**Kick-off: automated robotic joining cell**

We will build an automated robotic joining cell for integrators who set up pilot and small-series lines in their customers' plants. Those plants join textured metal blanks to thermoplastic parts: the metal is heated, the plastic melts into the texture and freezes there under pressure. Today people load a hand press, burn their fingers and get uneven joints. Plan for twelve cells a year.

**The work**
- A loose stack, metal below and plastic on top: 45 x 58 mm, corners R8, 6 mm thick in all. The blank is steel, up to 2 mm.
- The metal goes from 20 to 300 °C within 3 s, so that the rest of the plastic stays cool.
- Pressing force 10 kN held, 15 kN briefly. The dies open at least 180 mm.
- One joint a minute. At least two stacks wait inside.

**The robot**
- It carries 5 kg in its gripper. Other tools must fit an ISO 9409-1-50-4-M6 face.
- Pick-up places differ from site to site and are changed by teaching, not by new hardware.

**The site**
- Floor space 2.3 x 2.2 m with the door shut; the operator's panel may stand beside it. Height 2.2 m with the robot folded. Mass up to 1,800 kg.
- Supplies: 400 V three-phase, 23 kW; cooling water at 4 bar; air at 6 bar. Dry hall, 15 to 30 °C.
- The operator's panel is the customers' usual 22 inch type with a VESA 100 pattern.

**People**
- Guarding to ISO 10218-2. The process is visible from the front. The guard takes a 500 N push at its upper edge.
- The door stays locked until motion has stopped. A power failure must not let robot or press drop.
- A technician must be able to stand inside for refilling and service.

Processes and suppliers are open.

---

## Three seconds of heat, 15 kN of force

The blank weighs 41 g (45 x 58 x 2 mm steel). Heating it by 280 K takes 41 x 0.5 x 280 = 5.7 kJ, or 1.9 kW for 3 s. The heat must arise in the blank itself, and the dies must neither heat up nor draw it off.

| Choice | Taken | Alternative, and why it loses |
|---|---|---|
| Heating | Induction, 15 kW | Heated die: a 200 x 30 mm steel disc weighs 7.4 kg and needs 1.0 MJ for 280 K, 69 s at 15 kW. It can't cycle within a minute |
| Press drive | Servo and ball screw | Air cylinder: 15 kN at 6 bar needs a 178 mm bore, and compressible air can't stop the ram at a set height while plastic melts |
| Press frame | Two legs, table and head plate | C-frame: its single column takes the whole bending moment, and the die faces tip |
| Loading | Five-axis arm | Shuttle: serves only the two places it is built for. Bought 5 kg arm: rated for a load close to its flange; here it hangs 573 mm out |
| Guard | Clamped glass panes | Mesh: lets hot plastic through |

## Press, arm and tray inside 2 m

The arm stands near the middle of a 2,000 x 1,950 mm plinth. The die centre lies 449 mm from its base axis, the tray's middle 774 mm. The press sits 165 mm in front of the portal's middle, so that the arm gets in past the leg. I expect about 10 mm to spare there, still to be tested.

The links are 750 and 260 mm. The tool beam puts the fingers 706 mm from the last axis. From fingertip to beam top is 56 + 120 = 176 mm, so the dies open 200 mm.

## Force through belt, screw and legs

The servo gives 4.8 N m. A 2 to 1 belt and a 5 mm lead make 4.8 x 2 x 0.9 x 2π / 0.005 = 10.9 kN. Speed is 3,000 / 2 x 5 / 60 = 125 mm/s.

Table and head plate are 38.1 mm steel, 622.6 mm between the legs. At 15 kN neither sees more than about 34 MPa at its middle section. Each leg is a 12.7 mm plate with a window. Its front web, 91 mm wide, takes 5.6 kN: 3.75 kN of direct pull and 7.5 x 165 / 671 = 1.84 kN from the forward offset. That is about 5 MPa of pull.

The dies are phenolic laminate, which the field doesn't heat. In the lower die the hot blank touches only a zirconia tile and six zirconia pins. The coil lies behind a 5 mm skin in the upper die, about 9 mm from the metal. A ferrite core backs it.

## What each joint must hold

All joints share one plan: frameless motor, hollow strain wave reducer with crossed rollers, power-off brake and two encoders. The loads use estimated masses: long link 18 kg, forearm 13, wrist and tool 11 (9 without the wrist), payload 5.

| Axis | Worst load | Joint gives, steady / peak |
|---|---|---|
| Base | 31 kg m² to 120°/s in 0.5 s: 130 N m, without rotor inertia | 361 / 570 N m |
| Shoulder | 9.81 x (18 x 0.25 + 13 x 0.87 + 11 x 1.05 + 5 x 1.24) = 329 N m | 361 / 570 |
| Elbow | 9.81 x (13 x 0.12 + 11 x 0.40 + 5 x 0.97) = 106 N m | 137 / 333 |
| Wrist pitch | 9.81 x (9 x 0.16 + 5 x 0.71) = 49 N m | 67 / 157 |
| Tool turn | Hub tipped over: 49 N m as above; 3.1 kg m² to 180°/s in 0.3 s: 32 N m more, without rotor inertia | 67 / 157 |

The shoulder's 1.24 m is the farthest corner, 100 mm inside the glass. Its motor gives 4.3 x 120 x 0.7 = 361 N m, so the margin is thin. Starting in 0.5 s adds about 130 N m, again without rotor inertia; that leaves 110 N m of the peak. The long link, a 120.65 x 4.76 mm tube, sees about 15 MPa at its bored ends under 570 N m.

The shoulder's brake holds 9 x 120 = 1,080 N m, ignoring friction. On the press, a second brake sits on the screw itself and holds the ram if the belt fails.

## Glass clamped at its foot

Seven 8 mm toughened panes stand on acetal bars; an eighth is the door. Bars clamp them at the foot, and aluminium clamps join them near the top. Nylon sleeves keep screws off the glass. Steel posts stand only beside the door.

## Pieces and processes for twelve a year

| Pieces | Material | Process and what it asks |
|---|---|---|
| Base frame | S235 tube | Sawn, drilled, welded; welded-in bushes for M12 |
| Deck, flat clamps, ledges | 6061-T6 | Laser; flat outlines |
| Cladding, cabinet | DC01, 1.9 and 2.66 mm | Laser, bent; folds have an inner radius equal to the thickness, except the hood's 126 mm bends |
| Table, head plate | S235 | Sawn from flat bar, milled |
| Shoulder, link ends, forearm, hub, tool beam | A356 | Sand cast; 4 to 5 mm walls, 1.3° draft, 2.5 mm machining stock |
| Motor housings, caps, turret | 6061-T6 | Turned |
| Portal rings | ABS | Thermoformed; 3° draft |
| Wrist cover | PA12 | Sintered from powder |

Motors, reducers, screw, columns, load cell, glass, generator and the cabinet's controls are bought; the five drive boards are our own.

## Leads, water and air

Power and bus run through the hollow joints, and purge air as far as the elbow. Slip rings at base and tool turn keep the leads from twisting there. Three short hose loops outside take the air on: from elbow to wrist, from hub to beam, and from the beam's tip to the gripper. Press leads rise inside the portal's back. The door lock's lead runs under the deck and comes up beside the lock's post, so that nobody trips over it in the doorway. A cooler separates the works' water from the inductor's loop.

## Building it and getting back in

1. Weld and level the frame; lay the deck; bolt down the drum.
2. Stand the legs with slack bolts. Lower the table onto its rest pins, then the complete press head. These draw the legs to size; tighten.
3. Build the drives on the bench. Press the output dowels into the bare links, so that no reducer bearing takes the press force.
4. Stack the arm, draw the leads, close the caps.
5. Fit beam, tray, cabinet and glass.

The apron comes off forwards for cooler and valves, and a drum hatch opens on the base drive's board. The back wall has only 19 mm to the rear glass, so a pane must come out first.

## Check

| Target | Verdict |
|---|---|
| 45 x 58 mm stack | Met: nests 46 x 60 mm |
| 300 °C in 3 s | To be tested; 13% of 15 kW must reach the blank |
| 10 kN held, 15 kN briefly | To be tested; the motor gives 10.9 kN steady, but the 15 mm belt pulls 230 and 350 N, which its maker must confirm, or belt and pulleys become wider |
| Opening 180 mm | Met: 200 mm |
| One joint a minute | To be tested; loading and closing take 9.5 s, heating 3 s; the freezing time is still to be worked out |
| Two waiting stacks | Met: three |
| 5 kg | To be tested; joints hold it by estimate, the shoulder with under a tenth in hand, so the links must be weighed first; the open beam may twist about 2 mm, which more screws in its cover would curb |
| Tool face | Met: four M6 on a 50 mm circle, 31.5 mm pilot, 6 mm pin |
| Taught pick-ups | Met by teaching, for places that the arm reaches inside the glass and within the 240° of base turn that are clear of the portal |
| 2.3 x 2.2 m; 2.2 m high | Floor space met: 2,026 x 1,951 mm over door handle and main switch. Height to be checked with the roof on; 1,986 mm without it |
| 1,800 kg | 1,550 kg estimated; to be weighed |
| 400 V, 23 kW, water, air | Voltage, water and air met by rating: valves for 6 bar, a cooler for 4 bar. 23 kW not shown: 37 A behind a 40 A breaker is 25.6 kVA, so the units' real power must be added up |
| VESA 100 panel | Met: four M4 on 100 x 100 mm |
| View from the front | Met with the arm turned aside: the dies, 1,055 mm up, lie in the portal's front opening, 760 to 1,812 mm |
| 500 N on the glass | To be tested; a push at a side seam puts 500 x 1,742 / (2 x 931 x 8² / 6) = 44 MPa into the two panes' feet if the corners don't help, and the free upper corner of the door, which is 954 mm wide, is the worst place. The seam would give 500 x 1,742³ / (3 x 70,000 x 2 x 931 x 8³ / 12) = 158 mm, past the arm's 100 mm distance, so the roof's frame must brace the upper edge, door included |
| Locked door; nothing drops | Drop: met, by brakes that close without power: the shoulder's holds 1,080 N m against 329, those beyond it 320 against 106 at most, the screw's 3.2 x 2π / 0.005 = 4.0 kN against about 1 kN of ram and tool. Lock: to be tested; it is ordered to lock by spring and unlock by power, so that it stays locked without power. Anyone inside then needs an escape release, which isn't in the model yet |
| Technician inside | Floor's strength met: about 34 MPa under 1 kN at the worst deck seam, against 240 MPa yield. Its 3.4 mm of sag there is too much: ISO 14122-2 allows 624 / 200 = 3.1 mm under 1.5 kN, so a bar must tie both plates together below the seam. Way in to be tested: 501 mm between door lock and cabinet at waist height, where even a short passage should have 500 mm. A door that began at the side's middle would leave only about 370 mm, so it begins 130 mm further forward. It is widened, not moved, as the cabinet opens towards it |
| 15 to 30 °C | To be tested; the acrylic light guides would use up the play in round outer screw holes after about 5 K. For 15 K they need 0.25 x 15 / 5 = 0.75 mm each way, so these holes are slots that give 2 mm. The front and rear guides' ends grow by 0.75 x 960 / 850 = 0.85 mm into gaps of 1.5 mm |
| ISO 10218-2 | Not met without a roof; then to be tested |

The last verdict has two causes. The guard is 1,950 mm high without a roof, so reaching over it must be assessed. With the arm allowed to within 100 mm of the glass, a hand over the edge can meet it: a clear roof must close the guard below 2.2 m, and its support and the headroom that it leaves arm and technician have to be worked out. The model that follows still lacks this roof, the bar below the deck's seam and the door's escape release, and can't be released without them. The arm reaches 1,716 mm, beyond the glass and, raised from its shoulder at 780 mm, beyond the roof too, and its main joints have no hard stops: the safety controller must stop it 100 mm short of both.

The tray lies opposite the door, so refilling means walking round the arm. Laser-cut edges of skirts, ledges and plates would cut hands, so they are broken by 0.5 mm before the pieces are bent or painted.

design.py (build123d, millimetres) builds the pieces and their assembly, and ends with product, the parts list, where each made piece names the folder of its shop programs. Part 1 of 7:

FILE: design.py
"""Automated joining cell: glass guard on a plinth, induction press in a portal, five-axis loading arm, terminal."""

import functools
import math
from dataclasses import dataclass

from build123d import *


# ---------------------------------------------------------------- standard sizes

PITCH = {3: 0.5, 4: 0.7, 5: 0.8, 6: 1, 8: 1.25, 10: 1.5, 12: 1.75, 20: 2.5}  # ISO 261
CLEAR = {3: 3.4, 4: 4.5, 5: 5.5, 6: 6.6, 8: 9, 10: 11, 12: 13.5}  # ISO 273, medium
COUNTERBORE = {3: 6.5, 8: 15, 10: 18}
CLINCH_HOLE = 5.4  # for a self-clinching nut M4
CAP_HEAD = {3: 5.5, 4: 7, 5: 8.5, 6: 10, 8: 13, 10: 16, 12: 18}  # ISO 4762
CAP_KEY = {3: 2.5, 4: 3, 5: 4, 6: 5, 8: 6, 10: 8, 12: 10}
BUTTON_HEAD = {3: 5.7, 4: 7.6, 5: 9.5, 6: 10.5, 8: 14}  # ISO 7380
SUNK_HEAD = {4: 9, 5: 11.2, 6: 13.4, 8: 17.9}  # ISO 10642
SMALL_KEY = {3: 2, 4: 2.5, 5: 3, 6: 4, 8: 5}
CAP, BUTTON, SUNK, ONE_WAY = "ISO4762", "ISO7380", "ISO10642", "one-way security screw"
SHEET = 1.9  # 14 gauge steel, for all cladding

LOW = (Align.CENTER, Align.CENTER, Align.MIN)
HIGH = (Align.CENTER, Align.CENTER, Align.MAX)
UP, DOWN, LEFT, RIGHT, FRONT, BACK = (0, 0, 1), (0, 0, -1), (-1, 0, 0), (1, 0, 0), (0, -1, 0), (0, 1, 0)
FLIP = Rot(180, 0, 0)
BOTH = (-1, 1)


def at(x, y, z, way=UP):
    """A place whose z points along way."""
    return Plane((x, y, z), z_dir=way).location


def circle_of(pcd, count, z=0, start=0, way=UP):
    """Places on a bolt circle."""
    return [Rot(0, 0, start + k * 360 / count) * at(pcd / 2, 0, z, way) for k in range(count)]


def within(frames, places):
    """The places, repeated in each frame."""
    return [frame * place for frame in frames for place in places]


def seen_from(frame, places):
    return [frame.inverse() * place for place in places]


def outline(plane, *corners):
    """A face through corners (u, v). A third number rounds the corner, or chamfers it if negative."""
    with BuildSketch(plane) as sketch:
        Polygon(*[corner[:2] for corner in corners], align=None)
        for u, v, size in [corner for corner in corners if len(corner) > 2]:
            vertex = sketch.vertices().sort_by_distance((u, v, 0))[0]
            fillet(vertex, size) if size > 0 else chamfer(vertex, -size)
    return sketch.sketch


def half_section(*corners):
    """The half section of a round piece, from corners (diameter, z), to revolve about z."""
    return outline(Plane.XZ, *[(corner[0] / 2, *corner[1:]) for corner in corners])


def folded(plane, thickness, radius, *points):
    """The section of a bent sheet: points run anticlockwise along its outer face, radius is the inner one."""
    runs = [(Vector(b) - Vector(a)).normalized() for a, b in zip(points, points[1:])]
    inward = [Vector(-run.Y, run.X) for run in runs]
    mitres = [inward[0], *[(a + b) / (1 + a.dot(b)) for a, b in zip(inward, inward[1:])], inward[-1]]
    inner = [tuple(Vector(point) + mitre * thickness)[:2] for point, mitre in zip(points, mitres)]
    rounded = lambda line, r: [line[0], *[(*point, r) for point in line[1:-1]], line[-1]]
    return outline(plane, *rounded(points, radius + thickness), *rounded(inner, radius)[::-1])


def bore(places, d, depth, start=0):
    """Holes along -z of each place, from start below it."""
    with Locations(*[place * Pos(0, 0, -start) for place in places]):
        Cylinder(d / 2, depth, align=HIGH, mode=Mode.SUBTRACT)


@dataclass
class Screws:
    """A set of like screws; each place is the middle of the face that bears on the work."""

    standard: str
    d: int
    length: int
    places: list

    part = property(lambda self: make_screw(self.standard, self.d, self.length))

    def passing(self, frame, depth, start=0):
        """Clearance holes in the piece that stands at frame."""
        bore(seen_from(frame, self.places), CLEAR[self.d], depth, start)

    def tapped(self, frame, start, depth):
        bore(seen_from(frame, self.places), self.d, depth, start)

    def countersunk(self, frame, depth):
        with Locations(*seen_from(frame, self.places)):
            CounterSinkHole(CLEAR[self.d] / 2, SUNK_HEAD[self.d] / 2, depth, 90)

    def counterbored(self, frame, depth):
        self.passing(frame, depth)
        bore(seen_from(frame, self.places), COUNTERBORE[self.d], self.d + 1, -self.d - 1)

    def threads(self, frame, start, depth, some=slice(None)):
        """The tapped holes of a bought unit that stands at frame."""
        return [thread(place, self.d, start, depth) for place in seen_from(frame, self.places[some])]


def thread(place, d, start, depth, male=False, pitch=None):
    ends = [[round(v, 3) for v in (place * Pos(0, 0, -z)).position] for z in (start, start + depth)]
    return {"male": male, "d": d, "pitch": pitch or PITCH[d], "from": ends[0], "to": ends[1]}


@functools.cache
def make_screw(standard, d, length):
    shank = [(0, -length), (d, -length, -0.1 * d)]
    if standard == CAP:
        top, key, head = d, CAP_KEY[d], [(d, 0), (CAP_HEAD[d], 0), (CAP_HEAD[d], d, -0.1 * d)]
    elif standard in (BUTTON, ONE_WAY):
        top, key, head = 0.55 * d, SMALL_KEY[d], [(d, 0), (BUTTON_HEAD[d], 0), (BUTTON_HEAD[d], 0.1 * d), (1.4 * d, 0.4 * d), (0.85 * d, 0.55 * d)]
    else:
        top, key, head = 0, SMALL_KEY[d], [(d, (d - SUNK_HEAD[d]) / 2), (SUNK_HEAD[d], 0)]
    with BuildPart() as screw:
        revolve(half_section(*shank, *head, (0, top)), Axis.Z)
        with BuildSketch(Plane.XY.offset(top)):
            if standard == ONE_WAY:
                Rectangle(2 * d, 0.2 * d)
            else:
                RegularPolygon(key / 2, 6, major_radius=False)
        extrude(amount=-0.45 * d, mode=Mode.SUBTRACT)
    return screw.part


def make_ring(outer, inner, low, high, edge=0):
    """A plain ring or sleeve about z."""
    with BuildPart() as ring:
        with Locations((0, 0, low)):
            Cylinder(outer / 2, high - low, align=LOW)
            Cylinder(inner / 2, high - low, align=LOW, mode=Mode.SUBTRACT)
        if edge:
            chamfer(ring.edges().filter_by(GeomType.CIRCLE), edge)
    return ring.part


def box_section(plane, w, h, wall, r):
    with BuildSketch(plane) as section:
        RectangleRounded(w, h, r)
        RectangleRounded(w - 2 * wall, h - 2 * wall, r - wall, mode=Mode.SUBTRACT)
    return section.sketch


STANDOFF_FLATS = {3: 5.5, 6: 10}
STANDOFF_STUD = {3: 6, 6: 10}


@functools.cache
def make_standoff(d, length):
    """Male-female hexagon standoff; it stands on z = 0."""
    with BuildPart() as standoff:
        with BuildSketch():
            RegularPolygon(STANDOFF_FLATS[d] / 2, 6, major_radius=False, rotation=30)
        extrude(amount=length)
        Cylinder(d / 2, STANDOFF_STUD[d], align=HIGH)
        bore([Pos(0, 0, length)], d, 2.5 * d)
    return standoff.part


# ---------------------------------------------------------------- sizes: plinth and guard

PLINTH_W, PLINTH_D, PLINTH_R = 2000, 1950, 40
DECK_Z, DECK_T, DECK_GAP = 220, 9.53, 2
DECK_SEAM_X = -355
SKIRT_LOW, SKIRT_FLANGE = 62, 26
LIGHT_T, LIGHT_W, LEDGE_T, LEDGE_W = 5, 25, 4.76, 28
LIGHT_SLOT, LIGHT_GAP = (8, 5), 1.5  # outer screw holes and ends of the light guides: acrylic grows more than the frame
LED_L, LED_T = 1800, 2
GUARD_W, GUARD_D, GUARD_TOP = 1940, 1890, 1950
SKIRT_OUT = (PLINTH_W - GUARD_W) / 2
GLASS, PAD, SEAM = 8, 1, 4  # pane, the soft pad on each side of it, gap between panes
GLASS_LOW, GLASS_HOLE, GLASS_BOLT_Z = 130, 12, 160
SLEEVE_PLAY = 0.2  # of the nylon sleeves that keep every screw off the glass
SETTING_L, SETTING_H, SETTING_T = 660, 25, 9.53  # the bars that the panes stand on
SEAM_CLIP_L, SEAM_CLIP, SEAM_CLIP_Y = 60, 19.05, -45
TUBE_W, TUBE_H, TUBE_WALL, TUBE_R = 76.2, 127, 6.35, 9.5  # base frame
FRAME_X, FRAME_Y, FRAME_TOP = GUARD_W / 2 - GLASS - PAD, GUARD_D / 2 - GLASS - PAD, DECK_Z - DECK_T
FRAME_MID = FRAME_TOP - TUBE_H / 2
RAIL_Y = FRAME_Y - TUBE_W / 2
CABLE_HOLE = 25  # through the cross beams
FRAME_BUSH_D, FRAME_BUSH_L = 19, 25  # threaded bushes for the bolts of drum and portal
FOOT_X, FOOT_Y, FOOT_D, FOOT_H, FOOT_STUD, FOOT_THREAD = 855, 780, 150, 42, 125, 20
FOOT_PLATE_W, FOOT_PLATE_D, FOOT_PLATE_T = 200, 300, 15.88
FOOT_PLATE_Z = FRAME_TOP - TUBE_H - FOOT_PLATE_T
BAY_X, BAR_L, BAR_T, BAR_H, BAR_BOLTS, BAR_TOP_SCREWS = 470, 860, 19.05, 76.2, 300, 380  # bars that clamp the panes
BAR_TOP = DECK_Z - LEDGE_T - LIGHT_T - SHEET
CLAMP_Z, CLAMP_H, CLAMP_T, CLAMP_LEG, CLAMP_EYE, CLAMP_WAIST = 1865, 36, 9.525, 76.2, 46, 24
SEAM_HOLE, CORNER_HOLE = 54, 36  # from the seam's middle, from the guard's corner
BUTTON_D, BUTTON_T = 28, 12
DOOR_WASHER = (24, 8.4, 2)  # ISO 7093 M8: outside, bore, thickness
POST, POST_WALL, POST_R = 50.8, 6.35, 9.5
POST_X = GUARD_W / 2 + PAD - POST / 2
DOOR_FORWARD = 130  # the door begins so far in front of its side's middle, which leaves 500 between lock and cabinet
POST_ARM = SEAM / 2 + POST / 2  # from a seam's middle to the post beside it
POST_YS = (POST_ARM - DOOR_FORWARD, FRAME_Y - POST / 2)
POST_FOOT_T = 15.88
DOOR_Y0, DOOR_Y1, DOOR_LOW = POST_YS[0] + POST / 2 + SEAM, POST_YS[1] - POST / 2 - SEAM, DECK_Z + 12
HINGE_ZS, HINGE_H, HINGE_W, HINGE_T, KNUCKLE, DOOR_SWING = (490, 1780), 300, 220, 6, 20, 90
LOCK_Z, LOCK_H, LOCK_T = 1040, 240, 38
STRIKE_PITCH = 40
HANDLE_Y, HANDLE_Z, HANDLE_SPAN = 150, 1145, 200

DRUM_X, DRUM_Y, DRUM_PCD = 0, -50, 420
DRUM_BEAM = 148  # the two beams under the drum, from its middle
DECK_SEAM_Y = DRUM_Y - DRUM_BEAM
BED_BEAM_Y = 250
RISER_X0, RISER_X1, RISER_Y0, RISER_Y1, RISER_TOP = -540, 860, 140, 934, 300
RISER_T, RISER_R, RISER_POST_D = 6.35, 9.5, 38
CABINET_WAY, PORTAL_WAY, WAY_D, DRUM_WAY_D = Pos(794, 535), Pos(0, 860), 76, 130  # cable ways
GROMMET_WALL, GROMMET_LIP, GROMMET_LIP_T = 1.5, 4, 2

# ---------------------------------------------------------------- sizes: portal

PORTAL_X, PORTAL_Y, PORTAL_SPAN, PORTAL_DEPTH, PORTAL_TOP = -158, 535, 648, 770, 1985
RING_H, RING_T, RING_FACE, RING_BEVEL, RING_BAND, RING_R, RING_WALL = 1680, 130, 75, 45, 95, 130, 4
RING_GAP, RING_EDGE, RING_DRAFT = 0.5, 12, math.tan(math.radians(3))
RING_POST_T, RING_POST_W, RING_POST_INSET = 19.05, 50.8, 64
RING_Z = PORTAL_TOP - RING_H / 2
RING_POSTS = [(u * (PORTAL_DEPTH / 2 - RING_POST_INSET), v) for u in BOTH for v in (-600, 0, 600)]
SIDE_T, SIDE_INSET, WINDOW_LOW, WINDOW_TOP = 12.7, 2 + SHEET, 875, 1805
INNER = PORTAL_SPAN / 2 - SIDE_T  # from the portal's middle to a side frame
SOLE_W, SOLE_T, SOLE_Y0, SOLE_Y1 = 63.5, 12.7, 205, 915
HOOD_LOW = 1812
LINER_POST = 100
HAND_HOLE_Y, HAND_HOLE_Z, HAND_COVER_W, HAND_COVER_H, HAND_COVER_R, HAND_COVER_LAP = 630, 1350, 370, 180, 25, 24
APRON_Y, APRON_LOW, APRON_TOP, APRON_FLANGE = 280, 328, 718, 40
BRACKET_Y, BRACKET_TUBE, BRACKET_WALL, BRACKET_R = 110, 76.2, 4.76, 6
BRACKET_X0, BRACKET_POST, BRACKET_LOW, BRACKET_TOP = -945, 50.8, 945, 1186
BRACKET_X = BRACKET_X0 + BRACKET_POST
BAR_Z, BAR_LENGTH, SHELF_Z, SHELF_LENGTH, RIB_T, RIB_LENGTH = 1028, 550, 1126, 274, 38.1, 250
CLEAT, CLEAT_T, CLEAT_H, CLEAT_HOLE, CLEAT_PITCH, NUT_PLATE_T = 76.2, 9.525, 70, 48, 36, 9.53
TRAY_L, TRAY_T, NEST_PITCH, NEST_W, NEST_L, NEST_R, NEST_DEPTH = 270, 12, 58, 46, 60, 7, 4  # nests in tray and die
RELIEF_L, RELIEF_W, RELIEF_R, RELIEF_DEPTH = 72, 18, 5, 7.5  # room for the open fingers, whose lips pass under the work
STACK_W, STACK_T = 45, 6  # the work: a metal blank with its plastic part on top
STOP_BOX, STOP_BOX_T, STOP_BOX_Y, STOP_BOX_Z = 68, 53, 330, 820  # emergency stop within reach of the tray

# ---------------------------------------------------------------- sizes: press

PRESS_Y, PRESS_DOWN, PRESS_UP = 370, 6, 194
PLATE_T, PLATE_D, TABLE_Z, TABLE_FRONT, HEAD_Z, HEAD_FRONT = 38.1, 381, 760, 120, 1815, 150
TOOLING_HOLE, SENSOR_D = 6.6, 12  # holes that hold the plates on the mill; the M12 x 1 thread of sensors and fittings
REST_PIN, REST_PIN_L, PLATE_LEAD_IN, LIFTING_THREAD = 10, 24, 2, 12  # pins that the table rests on; holes for lifting eyes
COLUMN_X, COLUMN_Y, COLUMN_D, COLUMN_SEAT = 150, 120, 40, 5
PEDESTAL_D, PEDESTAL_WALL, PEDESTAL_SEAT = 177.8, 12.7, 3
ANVIL_D, ANVIL_LOW, ANVIL_TOP = 300, 905, 1041
DIE_D, DIE_T, DIE_SEAT, DIE_PCD, DIE_SKIN = 200, 30, 16, 160, 5
DIE_TURN = -48  # the lower die's nest lies as the arm brings the work past the portal's leg
COIL_TURN = DIE_TURN + 90  # the inductor's legs run along the nest
WELL, WELL_R, TILE, TILE_R, NEST_PIN, NEST_PIN_L, NEST_PIN_SINK = 76, 10, (40, 50, 10), 5, 4, 16, 0.5  # in the lower die only ceramic touches the hot blank
SIGHT_D, AIR_D, AIR_X = 6, 4, -30  # the pyrometer's hole under one leg of the inductor, and the cooling air's
DIE_COUNTERBORE, DIE_GRIP, DIE_WASHER = 22, 19, (20, 10.5, 2)  # ISO 7089, M10
DIE_Z = ANVIL_TOP - DIE_SEAT + DIE_T  # face of the lower die
COIL_D, COIL_WALL, COIL_HALF, COIL_R, COIL_CHANNEL, COIL_REACH, COIL_RISE = 6.35, 1, 45, 12.7, 42, 176, 50
COIL_Z = DIE_Z + PRESS_DOWN + DIE_SKIN + COIL_D / 2
HEAD_BODY_D, HEAD_BODY_TOP = 260, 1208
HEAD_BODY_LOW = DIE_Z + PRESS_DOWN + DIE_T - DIE_SEAT
PLATEN_TOP, PLATEN_T = 1237, 25.4
PLATEN_LOW = PLATEN_TOP - PLATEN_T
CELL_D, CELL_T, CELL_HUB, CELL_H, CELL_PCD, CELL_HUB_PCD = 154, 40, 60, 46, 130, 40  # load cell
CELL_GRIP = PLATEN_LOW - CELL_H - HEAD_BODY_LOW - DIE_SEAT - 9
CELL_GLAND_D, CELL_GLAND_L, CELL_ROOM, CELL_LEAD_R = 10, 8, 30, 99
BUSH_D, BUSH_L, BUSH_FLANGE, BUSH_FLANGE_T, BUSH_PCD = 60, 80, 96, 13, 78  # ball bush LMF40
MATCH_W, MATCH_D, MATCH_LOW = 80, 140, 1105
RAM_D, RAM_BORE, RAM_TOP, RAM_SEAT = 120, 44.45, 1535, 2
SLEEVE_D, SLEEVE_WALL, WIPER_T, WIPER_D, WIPER_L = 139.7, 6.35, 5, 129, 20
SLEEVE_LOW = PLATEN_TOP + PRESS_UP + WIPER_T
CROWN_D, CROWN_LOW, COLLAR_D, COLLAR_LOW, COLLAR_SEAT, CROWN_PILOT = 280, 1765, 190, 1720, 40, 80
THRUST_Z, THRUST_D, THRUST_BORE, THRUST_L, THRUST_CAP_T = 1773, 52, 25, 30, 8  # two 7205 bearings
THRUST_PROUD = 0.7  # they stand out of their seat, so that the cap clamps the outer rings; its screws are tightened crosswise to 3 N m
SPINDLE_D, SPINDLE_LEAD, SPINDLE_LOW, SPINDLE_END = 32, 5, 1475, 19  # ball screw
NUT_D, NUT_L, NUT_FLANGE, NUT_FLANGE_T, NUT_FLATS, NUT_PCD = 50, 52, 80, 12, 62, 65  # DIN 69051 nut
GREASE_TURN, GREASE_PORT, NIPPLE_L = 157.5, 16, 14  # the nut is greased through the sleeve
BELT_PITCH, BELT_TEETH, BELT_W, BELT_LAND, BELT_BACK, BELT_SPAN = 5, 120, 15, 0.572, 1.168, 209.13  # HTD 5M
MOTOR_TEETH, SPINDLE_TEETH, PULLEY_Z, PULLEY_HUB, PULLEY_L = 24, 48, 1867, 10, 30
SERVO, SERVO_L, SERVO_PILOT, SERVO_PCD, SERVO_SHAFT, SERVO_PLATE_T = 100, 190, 95, 115, 19, 9.53
SERVO_WINDOW = (SERVO + 12, SERVO + 4, 10)
HEAD_TOP = HEAD_Z + PLATE_T
PULLEY_FLANGE, PULLEY_FLANGE_T, TENSION_SLOT = 3, 1, 12
BELT_GUARD_X0, BELT_GUARD_X1, BELT_GUARD_W, BELT_GUARD_POST = -72, 284, 184, 50
SWITCH_ZS = (RAM_TOP - PRESS_DOWN + 1, RAM_TOP + PRESS_UP - 20)  # the ram's top edge signals empty dies, and room for the tool
SCREW_BRAKE_Z, BRAKE_WAY, BRAKE_WAY_D = HEAD_Z + 5, (128, 76), 7  # a second brake, on the screw itself, holds the ram if the belt fails

# ---------------------------------------------------------------- sizes: cabinet and terminal

CABINET_X, CABINET_Y, CABINET_W, CABINET_D, CABINET_SEAM, CABINET_TOP, CABINET_T, CABINET_LIP = 658, 700, 396, 440, 590, 1050, 2.66, 26
RAIL_ZS, RAIL_L, RAIL_W, RAIL_H = (815, 965), 376, 35, 7.5  # top-hat rail IEC 60715
PANEL_POST, PANEL_W, PANEL_LOW, PANEL_T, BOSS_D = 30, 380, 555, 4.76, 15.875  # mounting plate and the bosses that are welded into the cabinet
MAINS_D, CLIP_WALL, CLIP_W, CLIP_TAB, CLIP_HOLE, CLIP_END, CLIP_Z = 15, 2.8, 15, 2.2, 16, 23.5, 545  # P-clip on the mains lead
PANEL_X = CABINET_X - CABINET_W / 2 + CABINET_T + PANEL_POST
STAND_X, STAND_Y, STAND_W, STAND_D, STAND_T = -1500, -405, 340, 460, 19.05
ANCHOR_HOLE, ANCHOR_INSET = 20, 40  # two M16 anchors hold the terminal to the floor
STAND_POST, STAND_WALL, YOKE_Z, YOKE_W, YOKE_T, YOKE_H, YOKE_FRONT, YOKE_BACK = 82.55, 3.175, 1013, 220, 4.76, 62, 50, 135
YOKE_WAY, YOKE_WAY_D, STOP_WAY_Z, POST_WAY_D = Pos(0, -15, YOKE_Z + YOKE_T), 30, YOKE_Z - 25, 20  # cable ways
TILT_Y, TILT_Z, TILT, TILT_RANGE = 10, 1054, 27, (-9, 78)
CRADLE_T, CRADLE_BACK, CRADLE_TOP, CRADLE_EAR = 4.76, 38, 330, 16
LOCK_DISC_D, LOCK_DISC_T, LINING_BORE, LINING_T = 62, 13, 46, 3  # each knob draws a steel disc against a ring of friction lining
KNOB_D, KNOB_THREAD, KNOB_STUD = 50, 10, 25  # DIN 6336
LOCK_STACK = LOCK_DISC_T + LINING_T
SCREEN_W, SCREEN_H, SCREEN_T, SCREEN_LOW, VESA = 520, 425, 45, 44, 100
DISPLAY_W, DISPLAY_H, DISPLAY_RISE, SENSOR_WINDOW = 460, 300, 25, (80, 8)
PANEL_HOLE = 22.5  # IEC 60947-5-1, for the main switch and the stop button
SWITCH_X, SWITCH_Z, SWITCH_NECK_D, SWITCH_NECK_L, SWITCH_HOLE = 780, 960, 60, 30, 70  # the main switch reaches out through the rear glass

# ---------------------------------------------------------------- places and screws of the cell

SIDES = [Rot(0, 0, 90 * k) * Pos(0, -(GUARD_D, GUARD_W)[k % 2] / 2, 0) for k in range(4)]  # front, right, rear, left; -y looks out
BAYS = within(SIDES, [Pos(u * BAY_X, 0, 0) for u in BOTH])
DOOR_BAY = BAYS[3]
PANES_AT = within(SIDES, [Pos(0, GLASS / 2, 0) * Rot(0, 0, turn) for turn in (180, 0)])
DOOR_AT = Pos(GUARD_W / 2, 0, 0)
SKIRT_CORNERS_AT = [Pos(u * (PLINTH_W / 2 - PLINTH_R), v * (PLINTH_D / 2 - PLINTH_R), 0) * Rot(0, 0, turn) for u, v, turn in ((-1, -1, 180), (1, -1, 270), (1, 1, 0), (-1, 1, 90))]
CORNERS = [Pos(u * FOOT_X, v * FOOT_Y, 0) for u in BOTH for v in BOTH]
FRONT_RAIL_AT, REAR_RAIL_AT, BED_BEAM_AT = (Pos(0, y, FRAME_MID) for y in (-RAIL_Y, RAIL_Y, BED_BEAM_Y))
SIDE_RAILS_AT = [Rot(0, 0, turn) * Pos(0, TUBE_W / 2 - FRAME_X, FRAME_MID) for turn in (90, 270)]
DRUM_AT = Pos(DRUM_X, DRUM_Y, 0)
DRUM_BEAMS_AT = [DRUM_AT * Rot(0, 0, turn) * Pos(0, -DRUM_BEAM, FRAME_MID) for turn in (0, 180)]
DECK_AT = Pos(0, 0, FRAME_TOP)
RISER_AT = Pos(0, 0, RISER_TOP)
PORTAL_AT = Pos(PORTAL_X, PORTAL_Y, 0)
PRESS_AT = Pos(PORTAL_X, PRESS_Y, 0)
CABINET_AT = Pos(CABINET_X, CABINET_Y, 0)
STAND_AT = Pos(STAND_X, STAND_Y, 0)
TILT_AT = STAND_AT * Pos(0, TILT_Y, TILT_Z) * Rot(-TILT, 0, 0)
UPRIGHT = Plane.YZ.location  # x along the depth, y up, z to the right
SIDE_FRAMES_AT = [PORTAL_AT * Pos(x, 0, 0) * UPRIGHT for x in (-PORTAL_SPAN / 2, INNER)]
RINGS_AT = [PORTAL_AT * Rot(0, 0, turn) * Pos(PORTAL_SPAN / 2, 0, RING_Z) * UPRIGHT for turn in (180, 0)]
SOLES_AT = [Pos(PORTAL_X + u * (INNER - SOLE_W / 2), 0, RISER_TOP) for u in BOTH]
LINER_AT = RINGS_AT[1] * Pos(0, 0, LINER_POST)
LINER_POSTS = within([RINGS_AT[1]], [Pos(u * 230, v * 722, 0) for u in BOTH for v in BOTH])
HAND_COVER_AT = LINER_AT * Pos(HAND_HOLE_Y - PORTAL_Y, HAND_HOLE_Z - RING_Z, SHEET)
POSTS_AT = [Pos(POST_X, y, DECK_Z + POST_FOOT_T) for y in POST_YS]
POST_FEET_AT = [post * Pos(0, 0, -POST_FOOT_T) for post in POSTS_AT]
HINGES_AT = [Pos(GUARD_W / 2 + PAD + KNUCKLE / 2 + 2, DOOR_Y1 + SEAM / 2, z) for z in HINGE_ZS]
LOCK_AT = Pos(POST_X - POST / 2, POST_YS[0], LOCK_Z)
LOCK_WAY = Pos(865, POST_YS[0] + 50)  # the lock's lead comes up through the deck here, clear of the doorway
SEAM_CLAMPS_AT = [SIDES[k] * Pos(0, -PAD, CLAMP_Z) * Rot(90, 0, 0) for k in (0, 2, 3)]
CORNER_CLAMPS_AT = [SIDES[k] * Pos(-(GUARD_W, GUARD_D)[k % 2] / 2 - PAD, -PAD, CLAMP_Z) for k in (0, 1, 3)]
POST_POINT = at(GUARD_W / 2 - CORNER_HOLE, GUARD_D / 2, CLAMP_Z, BACK)  # where a screw passes the rear pane into the hinge post
POST_CLAMPS_AT = [*[SIDES[1] * Pos(-DOOR_FORWARD, -PAD, z) * Rot(90, 0, 0) for z in (CLAMP_Z, HANDLE_Z)], Pos(POST_POINT.position + Vector(-POST_ARM, PAD)) * Rot(-90, 0, 0)]
SEAM_CLIP_AT = Pos(GLASS + (SEAM_CLIP - GUARD_W) / 2, SEAM_CLIP_Y, DECK_Z)

# Each point where a screw goes through a pane, on the pane's outer face.
CLAMP_POINTS = [
    *within(SEAM_CLAMPS_AT, [Pos(u * SEAM_HOLE, 0, -PAD) for u in BOTH]),
    *within(CORNER_CLAMPS_AT, [at(CORNER_HOLE + PAD, PAD, 0, FRONT), at(PAD, CORNER_HOLE + PAD, 0, LEFT)]),
    *within(POST_CLAMPS_AT, [Pos(-SEAM_HOLE, 0, -PAD)]),
]
HINGE_POINTS = [at(GUARD_W / 2, DOOR_Y1 - HINGE_W + 50, z + v * 100, RIGHT) for z in HINGE_ZS for v in BOTH]
HANDLE_POINTS = [at(GUARD_W / 2, HANDLE_Y + v * HANDLE_SPAN / 2, HANDLE_Z, RIGHT) for v in BOTH]
STRIKE_AT = at(GUARD_W / 2 - GLASS - PAD, DOOR_Y0 + 30, LOCK_Z, RIGHT)
STRIKE_POINTS = [Pos(GLASS + PAD, 0, v * STRIKE_PITCH / 2) * STRIKE_AT for v in BOTH]
HANDLE_AT = Pos(GUARD_W / 2 + PAD, HANDLE_Y, HANDLE_Z) * UPRIGHT * Rot(0, 0, 90)
DOOR_POINTS = [*HINGE_POINTS, *HANDLE_POINTS, *STRIKE_POINTS]
PANE_POINTS = [*CLAMP_POINTS, POST_POINT, *DOOR_POINTS]


def lifted(places, by):
    return [place * Pos(0, 0, by) for place in places]


# All screws of arm, press and door are set with thread locker
DRUM_RING_T = 12.7
DECK_SCREWS = Screws(SUNK, 6, 16, [*[Pos(x, y, DECK_Z) for x in (-840, DECK_SEAM_X - 30, DECK_SEAM_X + 30, 780) for y in (-RAIL_Y, DECK_SEAM_Y - 20, DECK_SEAM_Y + 20, RAIL_Y)],
                                   *[Pos(u * (FRAME_X - TUBE_W / 2), v * y, DECK_Z) for u in BOTH for v in BOTH for y in (110, 780)]])
DRUM_BOLTS = Screws(CAP, 12, 35, within([DRUM_AT], [place for lead in (38, 52) for place in circle_of(DRUM_PCD, 4, DECK_Z + DRUM_RING_T, lead)]))
SOLE_BOLTS = Screws(CAP, 12, 120, within(SOLES_AT, [Pos(0, y, SOLE_T) for y in (BED_BEAM_Y, RAIL_Y)]))
FRAME_BUSHES_AT = [Pos(bolt.position.X, bolt.position.Y, FRAME_TOP) for bolt in DRUM_BOLTS.places + SOLE_BOLTS.places]
GLASS_SCREWS = Screws(BUTTON, 6, 40, within(BAYS, [at(u * BAR_BOLTS, -PAD - BAR_T, GLASS_BOLT_Z, FRONT) for u in BOTH]))
SETTING_SCREWS = Screws(BUTTON, 5, 16, within(BAYS, [at(u * BAR_BOLTS, GLASS + PAD - SETTING_T, GLASS_LOW - SETTING_H / 2, FRONT) for u in BOTH]))
SEAM_CLIP_SCREWS = Screws(BUTTON, 5, 25, within([SEAM_CLIP_AT], [Pos(0, v * (SEAM_CLIP_L / 2 - 12), SEAM_CLIP) for v in BOTH]))
LEDGE_SCREWS = Screws(SUNK, 4, 20, within(BAYS, [Pos(u * BAR_TOP_SCREWS, -PAD - BAR_T / 2, DECK_Z) for u in BOTH]))
CLAMP_SCREWS = Screws(BUTTON, 8, 30, lifted(CLAMP_POINTS, PAD + CLAMP_T))
POST_CLAMP_SCREWS = Screws(BUTTON, 6, 16, within(POST_CLAMPS_AT[:2], [Pos(POST_ARM, 0, CLAMP_T)]))
PANE_SCREWS = Screws(BUTTON, 6, 25, lifted([POST_POINT], PAD + CLAMP_T))
POST_SCREWS = Screws(CAP, 8, 35, within(POSTS_AT, [Pos(-42, 5, 0), Pos(-42, -70, 0), Pos(-5, -70, 0)]))  # through the deck into the frame's rails
HINGE_SCREWS = Screws(BUTTON, 6, 14, [at(GUARD_W / 2 + PAD + HINGE_T, POST_YS[1] + 6, z + v * 100, RIGHT) for z in HINGE_ZS for v in BOTH])
LEAF_SCREWS = Screws(BUTTON, 8, 25, lifted(HINGE_POINTS, PAD + HINGE_T))
HANDLE_SCREWS = Screws(BUTTON, 8, 25, [place * Pos(0, 0, -GLASS - PAD - DOOR_WASHER[2]) * FLIP for place in HANDLE_POINTS])
STRIKE_SCREWS = Screws(ONE_WAY, 8, 25, lifted(STRIKE_POINTS, PAD + DOOR_WASHER[2]))
WASHERS_AT = lifted(HANDLE_SCREWS.places + STRIKE_SCREWS.places, -DOOR_WASHER[2])
LOCK_SCREWS = Screws(CAP, 5, 45, within([LOCK_AT], [at(-LOCK_T, 0, v * (LOCK_H / 2 - 15), LEFT) for v in BOTH]))
LARGE_SLEEVES_AT = CLAMP_POINTS + DOOR_POINTS
SMALL_SLEEVES_AT = [POST_POINT, *within([bay for bay in BAYS if bay is not DOOR_BAY], [at(u * BAR_BOLTS, 0, GLASS_BOLT_Z, FRONT) for u in BOTH])]

RING_SCREWS = Screws(CAP, 8, 30, within(RINGS_AT, [at(u, v, -SIDE_T, DOWN) for u, v in RING_POSTS]))
TABLE_BOLTS = Screws(CAP, 12, 35, within([PRESS_AT], [at(u * PORTAL_SPAN / 2, y - TABLE_FRONT, TABLE_Z - PLATE_T / 2, (u, 0, 0)) for u in BOTH for y in (40, PLATE_D / 2, PLATE_D - 40)]))
REST_PINS_AT = within([PRESS_AT], [at(u * PORTAL_SPAN / 2, y - TABLE_FRONT, TABLE_Z - PLATE_T - REST_PIN / 2, (-u, 0, 0)) for u in BOTH for y in (80, PLATE_D - 80)])
HEAD_BOLTS = Screws(CAP, 12, 35, within([PRESS_AT], [at(u * PORTAL_SPAN / 2, y - HEAD_FRONT, HEAD_Z + PLATE_T / 2, (u, 0, 0)) for u in BOTH for y in (40, PLATE_D / 2, PLATE_D - 40)]))
HOOD_SCREWS = Screws(BUTTON, 5, 12, within([PORTAL_AT], [Pos(u * (INNER + SIDE_T / 2), v * 200, PORTAL_TOP - SIDE_INSET + SHEET) for u in BOTH for v in BOTH]))
WALL_SCREWS = Screws(BUTTON, 5, 12, within([PORTAL_AT], [at(u * (INNER + SIDE_T / 2), PORTAL_DEPTH / 2 - SIDE_INSET + SHEET, z, BACK) for u in BOTH for z in (380, 1060, 1740)]))
APRON_SCREWS = Screws(BUTTON, 6, 12, [at(PORTAL_X + u * (INNER - SHEET), APRON_Y - 22, z, (-u, 0, 0)) for u in BOTH for z in (APRON_LOW + 60, APRON_TOP - 60)])
LINER_SCREWS = Screws(BUTTON, 6, 12, lifted(LINER_POSTS, LINER_POST + SHEET))
HAND_COVER_SCREWS = Screws(BUTTON, 4, 8, within([HAND_COVER_AT], [Pos(u * (HAND_COVER_W / 2 - 16), v * (HAND_COVER_H / 2 - 16), SHEET) for u in BOTH for v in BOTH]))
LINER_NUTS_AT = [screw * Pos(0, 0, -2 * SHEET) * FLIP for screw in HAND_COVER_SCREWS.places]
STOP_BOX_AT = Pos(PORTAL_X - PORTAL_SPAN / 2, STOP_BOX_Y, STOP_BOX_Z) * Rot(0, -90, 0)
STOP_BOX_SCREWS = Screws(CAP, 4, 16, within([STOP_BOX_AT], [Pos(u * 26, u * 26, 5) for u in BOTH]))
BAR_AT, SHELF_AT, RIB_AT = (Pos(BRACKET_X, BRACKET_Y, z) for z in (BAR_Z, SHELF_Z, BAR_Z - (BRACKET_TUBE + RIB_T) / 2))
UPRIGHT_AT = Pos(BRACKET_X - BRACKET_POST / 2, BRACKET_Y, BRACKET_LOW) * Rot(0, -90, 0)
CLEAT_AT = Pos(PORTAL_X - INNER, BRACKET_Y + BRACKET_TUBE / 2, BAR_Z)
CLEAT_SCREWS = Screws(CAP, 8, 25, within([CLEAT_AT], [at(x, y, v * CLEAT_PITCH / 2, way) for x, y, way in ((CLEAT_T, CLEAT_HOLE, RIGHT), (CLEAT_HOLE, CLEAT_T, BACK)) for v in BOTH]))
NUT_PLATE_AT = CLEAT_AT * Pos(CLEAT_HOLE, -BRACKET_WALL, 0) * Rot(90, 0, 0)
TRAY_AT = Pos(BRACKET_X + SHELF_LENGTH / 2, BRACKET_Y, SHELF_Z + BRACKET_TUBE / 2)
TRAY_SCREWS = Screws(SUNK, 4, 18, within([TRAY_AT], [Pos(u * (TRAY_L / 2 - 16), u * 22, TRAY_T) for u in BOTH]))

COLUMNS_AT = [PRESS_AT * Pos(u * COLUMN_X, COLUMN_Y, 0) for u in BOTH]
DIES_AT = [PRESS_AT * Pos(0, 0, DIE_Z) * Rot(0, 0, DIE_TURN), PRESS_AT * Pos(0, 0, DIE_Z + PRESS_DOWN) * Rot(0, 0, COIL_TURN) * FLIP]  # z = 0 is the working face
NEST_PINS = [*[Pos(u * (NEST_W + NEST_PIN) / 2, v * 18, 0) for u in BOTH for v in BOTH], *[Pos(0, v * (NEST_L + NEST_PIN) / 2, 0) for v in BOTH]]
COIL_AT = PRESS_AT * Pos(0, 0, COIL_Z) * Rot(0, 0, COIL_TURN)
COIL_KNEE = Vector(COIL_REACH, 0).rotate(Axis.Z, -COIL_TURN)  # the matching unit's middle, as the inductor sees it
COIL_ENDS = [COIL_AT * Pos(COIL_KNEE.X + u * COIL_R, COIL_KNEE.Y, COIL_RISE) for u in BOTH]
SERVO_AT = PRESS_AT * Pos(BELT_SPAN, 0, HEAD_TOP)
COLUMN_BOLTS = Screws(CAP, 12, 55, [column * place for place in (at(0, 0, TABLE_Z - PLATE_T, DOWN), at(0, 0, HEAD_TOP)) for column in COLUMNS_AT])
ANVIL_BOLTS = Screws(CAP, 12, 220, within([PRESS_AT], circle_of(130, 4, TABLE_Z - PLATE_T, 0, DOWN)))
DIE_SCREWS = Screws(CAP, 10, 35, within(DIES_AT, circle_of(DIE_PCD, 4, DIE_GRIP - DIE_T, 45)))
HEAD_BODY_SCREWS = Screws(CAP, 8, 80, within([PRESS_AT], circle_of(CELL_HUB_PCD, 4, HEAD_BODY_LOW + DIE_SEAT + 9, 0, DOWN)))
CELL_SCREWS = Screws(CAP, 8, 45, within([PRESS_AT], circle_of(CELL_PCD, 6, PLATEN_LOW - CELL_T + 9, 0, DOWN)))
RAM_SCREWS = Screws(CAP, 8, 30, within([PRESS_AT], circle_of(90, 6, PLATEN_LOW + 9, 30, DOWN)))
BUSH_SCREWS = Screws(CAP, 8, 30, within(COLUMNS_AT, circle_of(BUSH_PCD, 4, PLATEN_TOP + BUSH_FLANGE_T, 45)))
MATCH_SCREWS = Screws(CAP, 6, 35, within([PRESS_AT], [Pos(COIL_REACH + u * 25, v * 45, PLATEN_TOP) for u in BOTH for v in BOTH]))
NUT_SCREWS = Screws(CAP, 8, 25, [PRESS_AT * Rot(0, 0, turn) * Pos(NUT_PCD / 2, 0, RAM_TOP + NUT_FLANGE_T) for turn in (0, 45, 135, 180, 225, 315)])
THRUST_SCREWS = Screws(CAP, 6, 20, within([PRESS_AT], circle_of(76, 4, THRUST_Z - THRUST_CAP_T, 45, DOWN)))
CROWN_BOLTS = Screws(CAP, 10, 60, within([PRESS_AT], circle_of(236, 6, CROWN_LOW + 11, 30, DOWN)))
SLEEVE_SCREWS = Screws(CAP, 4, 30, within([PRESS_AT], circle_of(COLLAR_D, 4, COLLAR_LOW + COLLAR_SEAT / 2, 0, RIGHT)))
WIPER_SCREWS = Screws(BUTTON, 4, 8, within([PRESS_AT], circle_of(SLEEVE_D, 2, SLEEVE_LOW + WIPER_L / 2, 20, RIGHT)))
SERVO_SCREWS = Screws(CAP, 8, 20, within([SERVO_AT], circle_of(SERVO_PCD, 4, SERVO_PLATE_T, 45)))
TENSION_SCREWS = Screws(CAP, 8, 25, within([SERVO_AT], [Pos(u * 45, v * 72, SERVO_PLATE_T) for u in BOTH for v in BOTH]))
BELT_GUARD_AT = PRESS_AT * Pos(0, 0, HEAD_TOP + BELT_GUARD_POST + SHEET)
BELT_GUARD_POSTS = within([PRESS_AT], [Pos(x, 0, HEAD_TOP) for x in (-58, 120)])
BELT_GUARD_SCREWS = Screws(BUTTON, 6, 12, lifted(BELT_GUARD_POSTS, BELT_GUARD_POST + SHEET))
PULLEYS_AT = [PRESS_AT * Pos(x, 0, PULLEY_Z) for x in (0, BELT_SPAN)]
SWITCHES_AT = [PRESS_AT * at(0, SLEEVE_D / 2, z, BACK) for z in SWITCH_ZS]
CELL_WAY = PRESS_AT * Pos(0, CELL_LEAD_R, 0)  # the load cell's lead rises here
ANVIL_ROOF = ANVIL_TOP - DIE_SEAT - 24
PYROMETER_AT, AIR_FITTING_AT = (DIES_AT[0] * at(x, 0, ANVIL_ROOF - DIE_Z, DOWN) for x in (COIL_R, AIR_X))
SCREW_BRAKE_AT = PRESS_AT * Pos(0, 0, SCREW_BRAKE_Z)
GREASE_AT = PRESS_AT * Rot(0, 0, GREASE_TURN) * at(0, 0, RAM_TOP + NUT_FLANGE_T / 2, RIGHT)

# Bought units on feet: width, depth, height; the feet reach FOOT_TAB beyond the width
FOOT_TAB, TAB_T = 20, 3
COOLER, GENERATOR, ARM_SUPPLY, PRESS_DRIVE, VALVES = (400, 160, 330), (340, 270, 240), (190, 130, 250), (140, 80, 190), (170, 70, 70)
COOLER_AT = Pos(PORTAL_X - INNER + SOLE_W + COOLER[1] / 2 + 2, 560, RISER_TOP) * Rot(0, 0, 90)  # with the apron off, it slides out past the drum
VALVES_AT = Pos(-20, 480, RISER_TOP)
GENERATOR_AT = CABINET_AT * Pos(-45, 0, RISER_TOP + CABINET_T) * Rot(0, 0, 90)
PANEL_AT = Pos(PANEL_X, CABINET_Y, 0) * UPRIGHT
ARM_SUPPLY_AT, PRESS_DRIVE_AT = PANEL_AT * Pos(-50, 640, PANEL_T), PANEL_AT * Pos(120, 650, PANEL_T) * Rot(0, 0, 90)
RAILS_AT = [PANEL_AT * Pos(0, z, PANEL_T) for z in RAIL_ZS]
# Devices on the rails: width, height, depth, rail, place along it
RAIL_DEVICES = {
    "Control computer": (110, 100, 90, 0, -120), "Safety controller": (45, 100, 110, 0, -41), "Fieldbus terminals": (120, 100, 68, 0, 43), "Arm fuses": (70, 80, 70, 0, 140),
    "Control supply": (60, 96, 120, 1, -144), "Circuit breaker": (54, 85, 75, 1, -80), "Contactor": (45, 80, 95, 1, -24), "Second contactor": (45, 80, 95, 1, 27),
    "Branch fuses": (50, 75, 60, 1, 81), "Terminal row": (60, 60, 45, 1, 143),
}


def feet_of(unit):
    return [Pos(u * (unit[0] + FOOT_TAB) / 2, v * (unit[1] / 2 - 15), TAB_T) for u in BOTH for v in BOTH]


COOLER_SCREWS = Screws(CAP, 6, 10, within([COOLER_AT], feet_of(COOLER)))
GENERATOR_SCREWS = Screws(CAP, 6, 12, within([GENERATOR_AT], feet_of(GENERATOR)))
UNIT_SCREWS = Screws(CAP, 4, 8, [frame * place for frame, unit in ((ARM_SUPPLY_AT, ARM_SUPPLY), (PRESS_DRIVE_AT, PRESS_DRIVE)) for place in feet_of(unit)])
VALVE_SCREWS = Screws(CAP, 4, 8, within([VALVES_AT], feet_of(VALVES)))
RAIL_SCREWS = Screws(BUTTON, 4, 6, within(RAILS_AT, [Pos(u * (RAIL_L / 2 - 7), 0, 1) for u in BOTH]))
CABINET_SCREWS = Screws(CAP, 6, 10, within([CABINET_AT], [Pos(150, y, RISER_TOP + CABINET_T) for y in (-90, 170)]))
PANEL_POSTS = within([PANEL_AT], [Pos(u * (PANEL_W / 2 - 12), z, -PANEL_POST) for u in BOTH for z in (CABINET_SEAM + 25, CABINET_TOP - 25)])
PANEL_SCREWS = Screws(BUTTON, 6, 12, lifted(PANEL_POSTS, PANEL_POST + PANEL_T))
CABINET_DOOR_AT = CABINET_AT * Pos(CABINET_W / 2, 0, 0) * UPRIGHT
DOOR_SCREWS = Screws(BUTTON, 4, 8, within([CABINET_DOOR_AT], [Pos(u * (CABINET_D / 2 - 17), z, SHEET) for u in BOTH for z in (RISER_TOP + 60, CABINET_SEAM + 90, CABINET_TOP - 60)]))
CLINCH_NUTS_AT = [screw * Pos(0, 0, -SHEET - CABINET_T) * FLIP for screw in DOOR_SCREWS.places]
CLIP_AT = Pos(CABINET_WAY.position.X, CABINET_Y - CABINET_D / 2 + CABINET_T + PANEL_POST, CLIP_Z) * Rot(0, 0, 180) * Rot(90, 0, 0)
CLIP_SCREWS = Screws(BUTTON, 6, 10, [CLIP_AT * Pos(CLIP_HOLE, 0, CLIP_TAB)])
EARTH_SCREWS = Screws(BUTTON, 6, 10, [CABINET_DOOR_AT * at(130, 880, -PANEL_POST, DOWN)])
BOSSES_AT = [*PANEL_POSTS, *lifted(CLIP_SCREWS.places, -CLIP_TAB - PANEL_POST), *lifted(EARTH_SCREWS.places, -PANEL_POST)]
FAN, FAN_T, FAN_PITCH = 120, 38, 105
FAN_AT = CABINET_DOOR_AT * Pos(110, RISER_TOP + 130, 0)
FAN_SCREWS = Screws(BUTTON, 4, 10, within([FAN_AT], [Pos(u * FAN_PITCH / 2, v * FAN_PITCH / 2, SHEET) for u in BOTH for v in BOTH]))
MAIN_SWITCH_AT = at(SWITCH_X, CABINET_Y + CABINET_D / 2, SWITCH_Z, BACK)
SCREEN_AT = TILT_AT * Pos(0, CRADLE_BACK - CRADLE_T, SCREEN_LOW + SCREEN_H / 2) * Rot(90, 0, 0)  # z looks at the operator
VESA_SCREWS = Screws(CAP, 4, 12, within([SCREEN_AT], [at(u * VESA / 2, v * VESA / 2, -CRADLE_T, DOWN) for u in BOTH for v in BOTH]))
POST_WAYS = [at(0, STAND_POST / 2, z, BACK) for z in (STAND_T + 25, STOP_WAY_Z)]
KNOBS_AT = [STAND_AT * at(u * YOKE_W / 2, TILT_Y, TILT_Z, (u, 0, 0)) for u in BOTH]
STOP_AT = STAND_AT * Pos(-68, -30, YOKE_Z + YOKE_T)  # in front of the screen, looking up

# ---------------------------------------------------------------- sizes: arm

SHOULDER_Z, UPPER_ARM, FOREARM = 780, 750, 260
POSE_A1, POSE_A2, POSE_A3, POSE_A5 = -7, 50, 115, 173  # turned from +x, leaning from upright, folded from straight, turned from the arm's plane

POSE_A4 = POSE_A3 - POSE_A2  # from straight; the hub stands upright
# How far each output face, link and the tool axis lie in front of axis 1.
A2_FACE, LINK_OFFSET, A3_FACE, A4_FACE, HUB_OFFSET = 62, 130, 196, 255, 335
A5_FACE = 48  # above axis 4
DRUM_D, DRUM_WALL, DRUM_TOP, DRUM_RING_BORE = 480, 4.76, 395, 350
HATCH_TURN, HATCH_ARC, HATCH_LAP_ARC, HATCH_Z, HATCH_H, HATCH_LAP = 168, 40, 5, 85, 90, 17  # way to the base drive's board
DRIVE_PLATE_D, DRIVE_PLATE_T = 486, 25.4
DRIVE_PLATE_TOP = DRUM_TOP + DRIVE_PLATE_T
STEP_D, STEP_R, STEP_T, STEP_POST, STEP_HOLE = 420, 12, 2.28, 100, 180
STEP_JOGGLE, STEP_JOGGLE_Z, STEP_JOGGLE_H = 2, 52, 6
TURRET_D, TURRET_BORE, TURRET_TOP = 176, 104, 530
NECK_FLANGE_D, NECK_FLANGE_T, NECK_PCD, NECK_TOP = 170, 12, 146, 665
LINK_D, LINK_WALL, ROOT_STUB, HEAD_STUB = 120.65, 4.76, 155, 115
LINK_BORE = LINK_D - 2 * LINK_WALL
SPIGOT_L, SPIGOT_SEAT, SPIGOT_PLAY, SPIGOT_BORE = 30, 112.5, 0.1, 96  # in bored seats, bonded and screwed
SHOULDER_COLLAR_D = 123
WALL, STOCK, PRINT, FACE_OVER, CAP_SEAT_L = 5, 2.5, 30, 16, 20  # castings: wall, machining stock, core prints, reach of the cuts
OUTPUT_FLANGE_T, KNUCKLE_L, JOINT_GAP, SEAL_T = 12, 130, 2, 2.4
LOAD_RING_T = 1.9  # steel under the heads of the large outputs' screws
BLEND = 10  # where a stub meets its barrel
HUB_D, TOOL_FACE, TOOL_NECK_D, TOOL_AXIS = 156, 100, 80, 45
TOOL_FACE_D, TOOL_PCD, TOOL_PILOT, TOOL_PILOT_DEPTH, TOOL_PIN, PILOT_STEP = 63, 50, 31.5, 6.5, 6, 25  # ISO 9409-1-50-4-M6
WRIST_W, WRIST_T, WRIST_COVER_WALL = 84, 15.875, 3
BEAM_W, BEAM_H, BEAM_WALL, BEAM_ROOT, BEAM_R, BEAM_BEND, BEAM_TAIL, BEAM_BELOW, BEAM_ROOT_T = 76, 120, 4, 150, 200, 30, 325, 42, 12
BLOCK_L, BLOCK_W, BLOCK_H, GRIPPER_PLATE_T, BEAM_COVER_T = 96, 86, 104, 9.53, 3.04
GRIPPER, JAW, JAW_TRAVEL, FINGER_L, FINGER_W, FINGER_T = (64, 36, 50), (18, 14, 14), 10, 42, 12.7, 6
FINGER_ROOT_R = 3
LIP_L, LIP_T = 2, 2  # the fingers' lips carry the loose stack from below
JAW_X = JAW[0] / 2 + JAW_TRAVEL / 2 + 1  # half open
FACEPLATE_D, FACEPLATE_T = 104, 3
# The short link's sections: along it, its middle in front of axis 1, half its width, half its thickness.
FOREARM_ROWS = [(30, 263, 58, 51), (85, 259, 58, 51), (140, 232, 56, 53), (195, 200, 51, 46), (250, 192, 48, 44)]

# What all five drives share
HOUSING_FLANGE_T, HOUSING_WALL_T = 5, 10
TAIL_BEARING, TUBE_BEARING = (25, 37, 7), (17, 26, 5)  # 6805, 6803
TAIL_BORE, BRAKE_BORE, ENCODER_BORE = 19, 24, 23
BRAKE_D, BRAKE_PCD, BRAKE_FLATS = 68, 60, 23
INPUT_DEPTH, EFFICIENCY = 4.5, 0.7  # threads in a reducer's input; its efficiency
CLOCK_PIN, CLOCK_PIN_L, CLOCK_PIN_IN, CLOCK_TURN = 4, 20, 8, 15  # one dowel in each reducer's flange and output, so that a drive keeps the zero that it got on the bench
OUTPUT_PIN_L, OUTPUT_PIN_TIGHT, OUTPUT_PIN_PLAY = 18, 0.02, 0.02  # the output's dowel is pressed into the link; it slides into the reducer, whose hole is ordered as E7
OUTPUT_PIN_PROUD = OUTPUT_PIN_L - OUTPUT_FLANGE_T  # flush with the back of a link's flange, and clear of the floor of the reducer's hole
CABLE_TUBE_D, CABLE_TUBE_WALL, TUBE_FLANGE_T, TUBE_NOTCH_W, TUBE_NOTCH = 17.462, 1.5, 6, 4.763, 4
TUBE_SEAT = TUBE_BEARING[0]  # both ends of the tube are turned to it
ENCODER_RING_D, ENCODER_RING_T, READER_D, READER_T, READER_NOTCH_R = 49, 5, 85, 2, 33.5
CUP_D, CUP_BORE, CUP_PLAY, CUP_SPIGOT_L, CUP_LEDGE_D = 92, 86, 0.1, 5, 70
CUP_WINDOW_LOW, CUP_FLOOR, CUP_TOP = -14, 8, 14  # behind the reader's front
BOARD_T, BOARD_BORE, BOARD_PCD, THERMAL_PAD_T = 1.6, 20, 78, 0.5
SLIP_RING_POST, RING_BORE = 25, 12.8
NOTCH_W, NOTCH_R, NOTCH_CORNER, LEAD_R = 20, 22, 5, 37.5  # way for the leads through housing, reader, cup and board
# On the board: screw terminals for 48 V and the motor, and keyed sockets, the last of them on the reader, whose plugs pass the cable tubes
TERMINAL_H, PLUG_H = 11, 7
SUPPLY_TERMINALS, MOTOR_TERMINALS = [(-39.5, 3), (-38.5, -9)], [(-15, -36.5), (0, -36.5), (15, -36.5)]
INLET, OUTLET, BUS_TAP, BRAKE_PLUG, ENCODER_PLUG, READER_PLUG = (-11.5, 37.5), (11.5, 37.5), (26, 28), (37, 15), (16.5, 0.25), (29, 0)
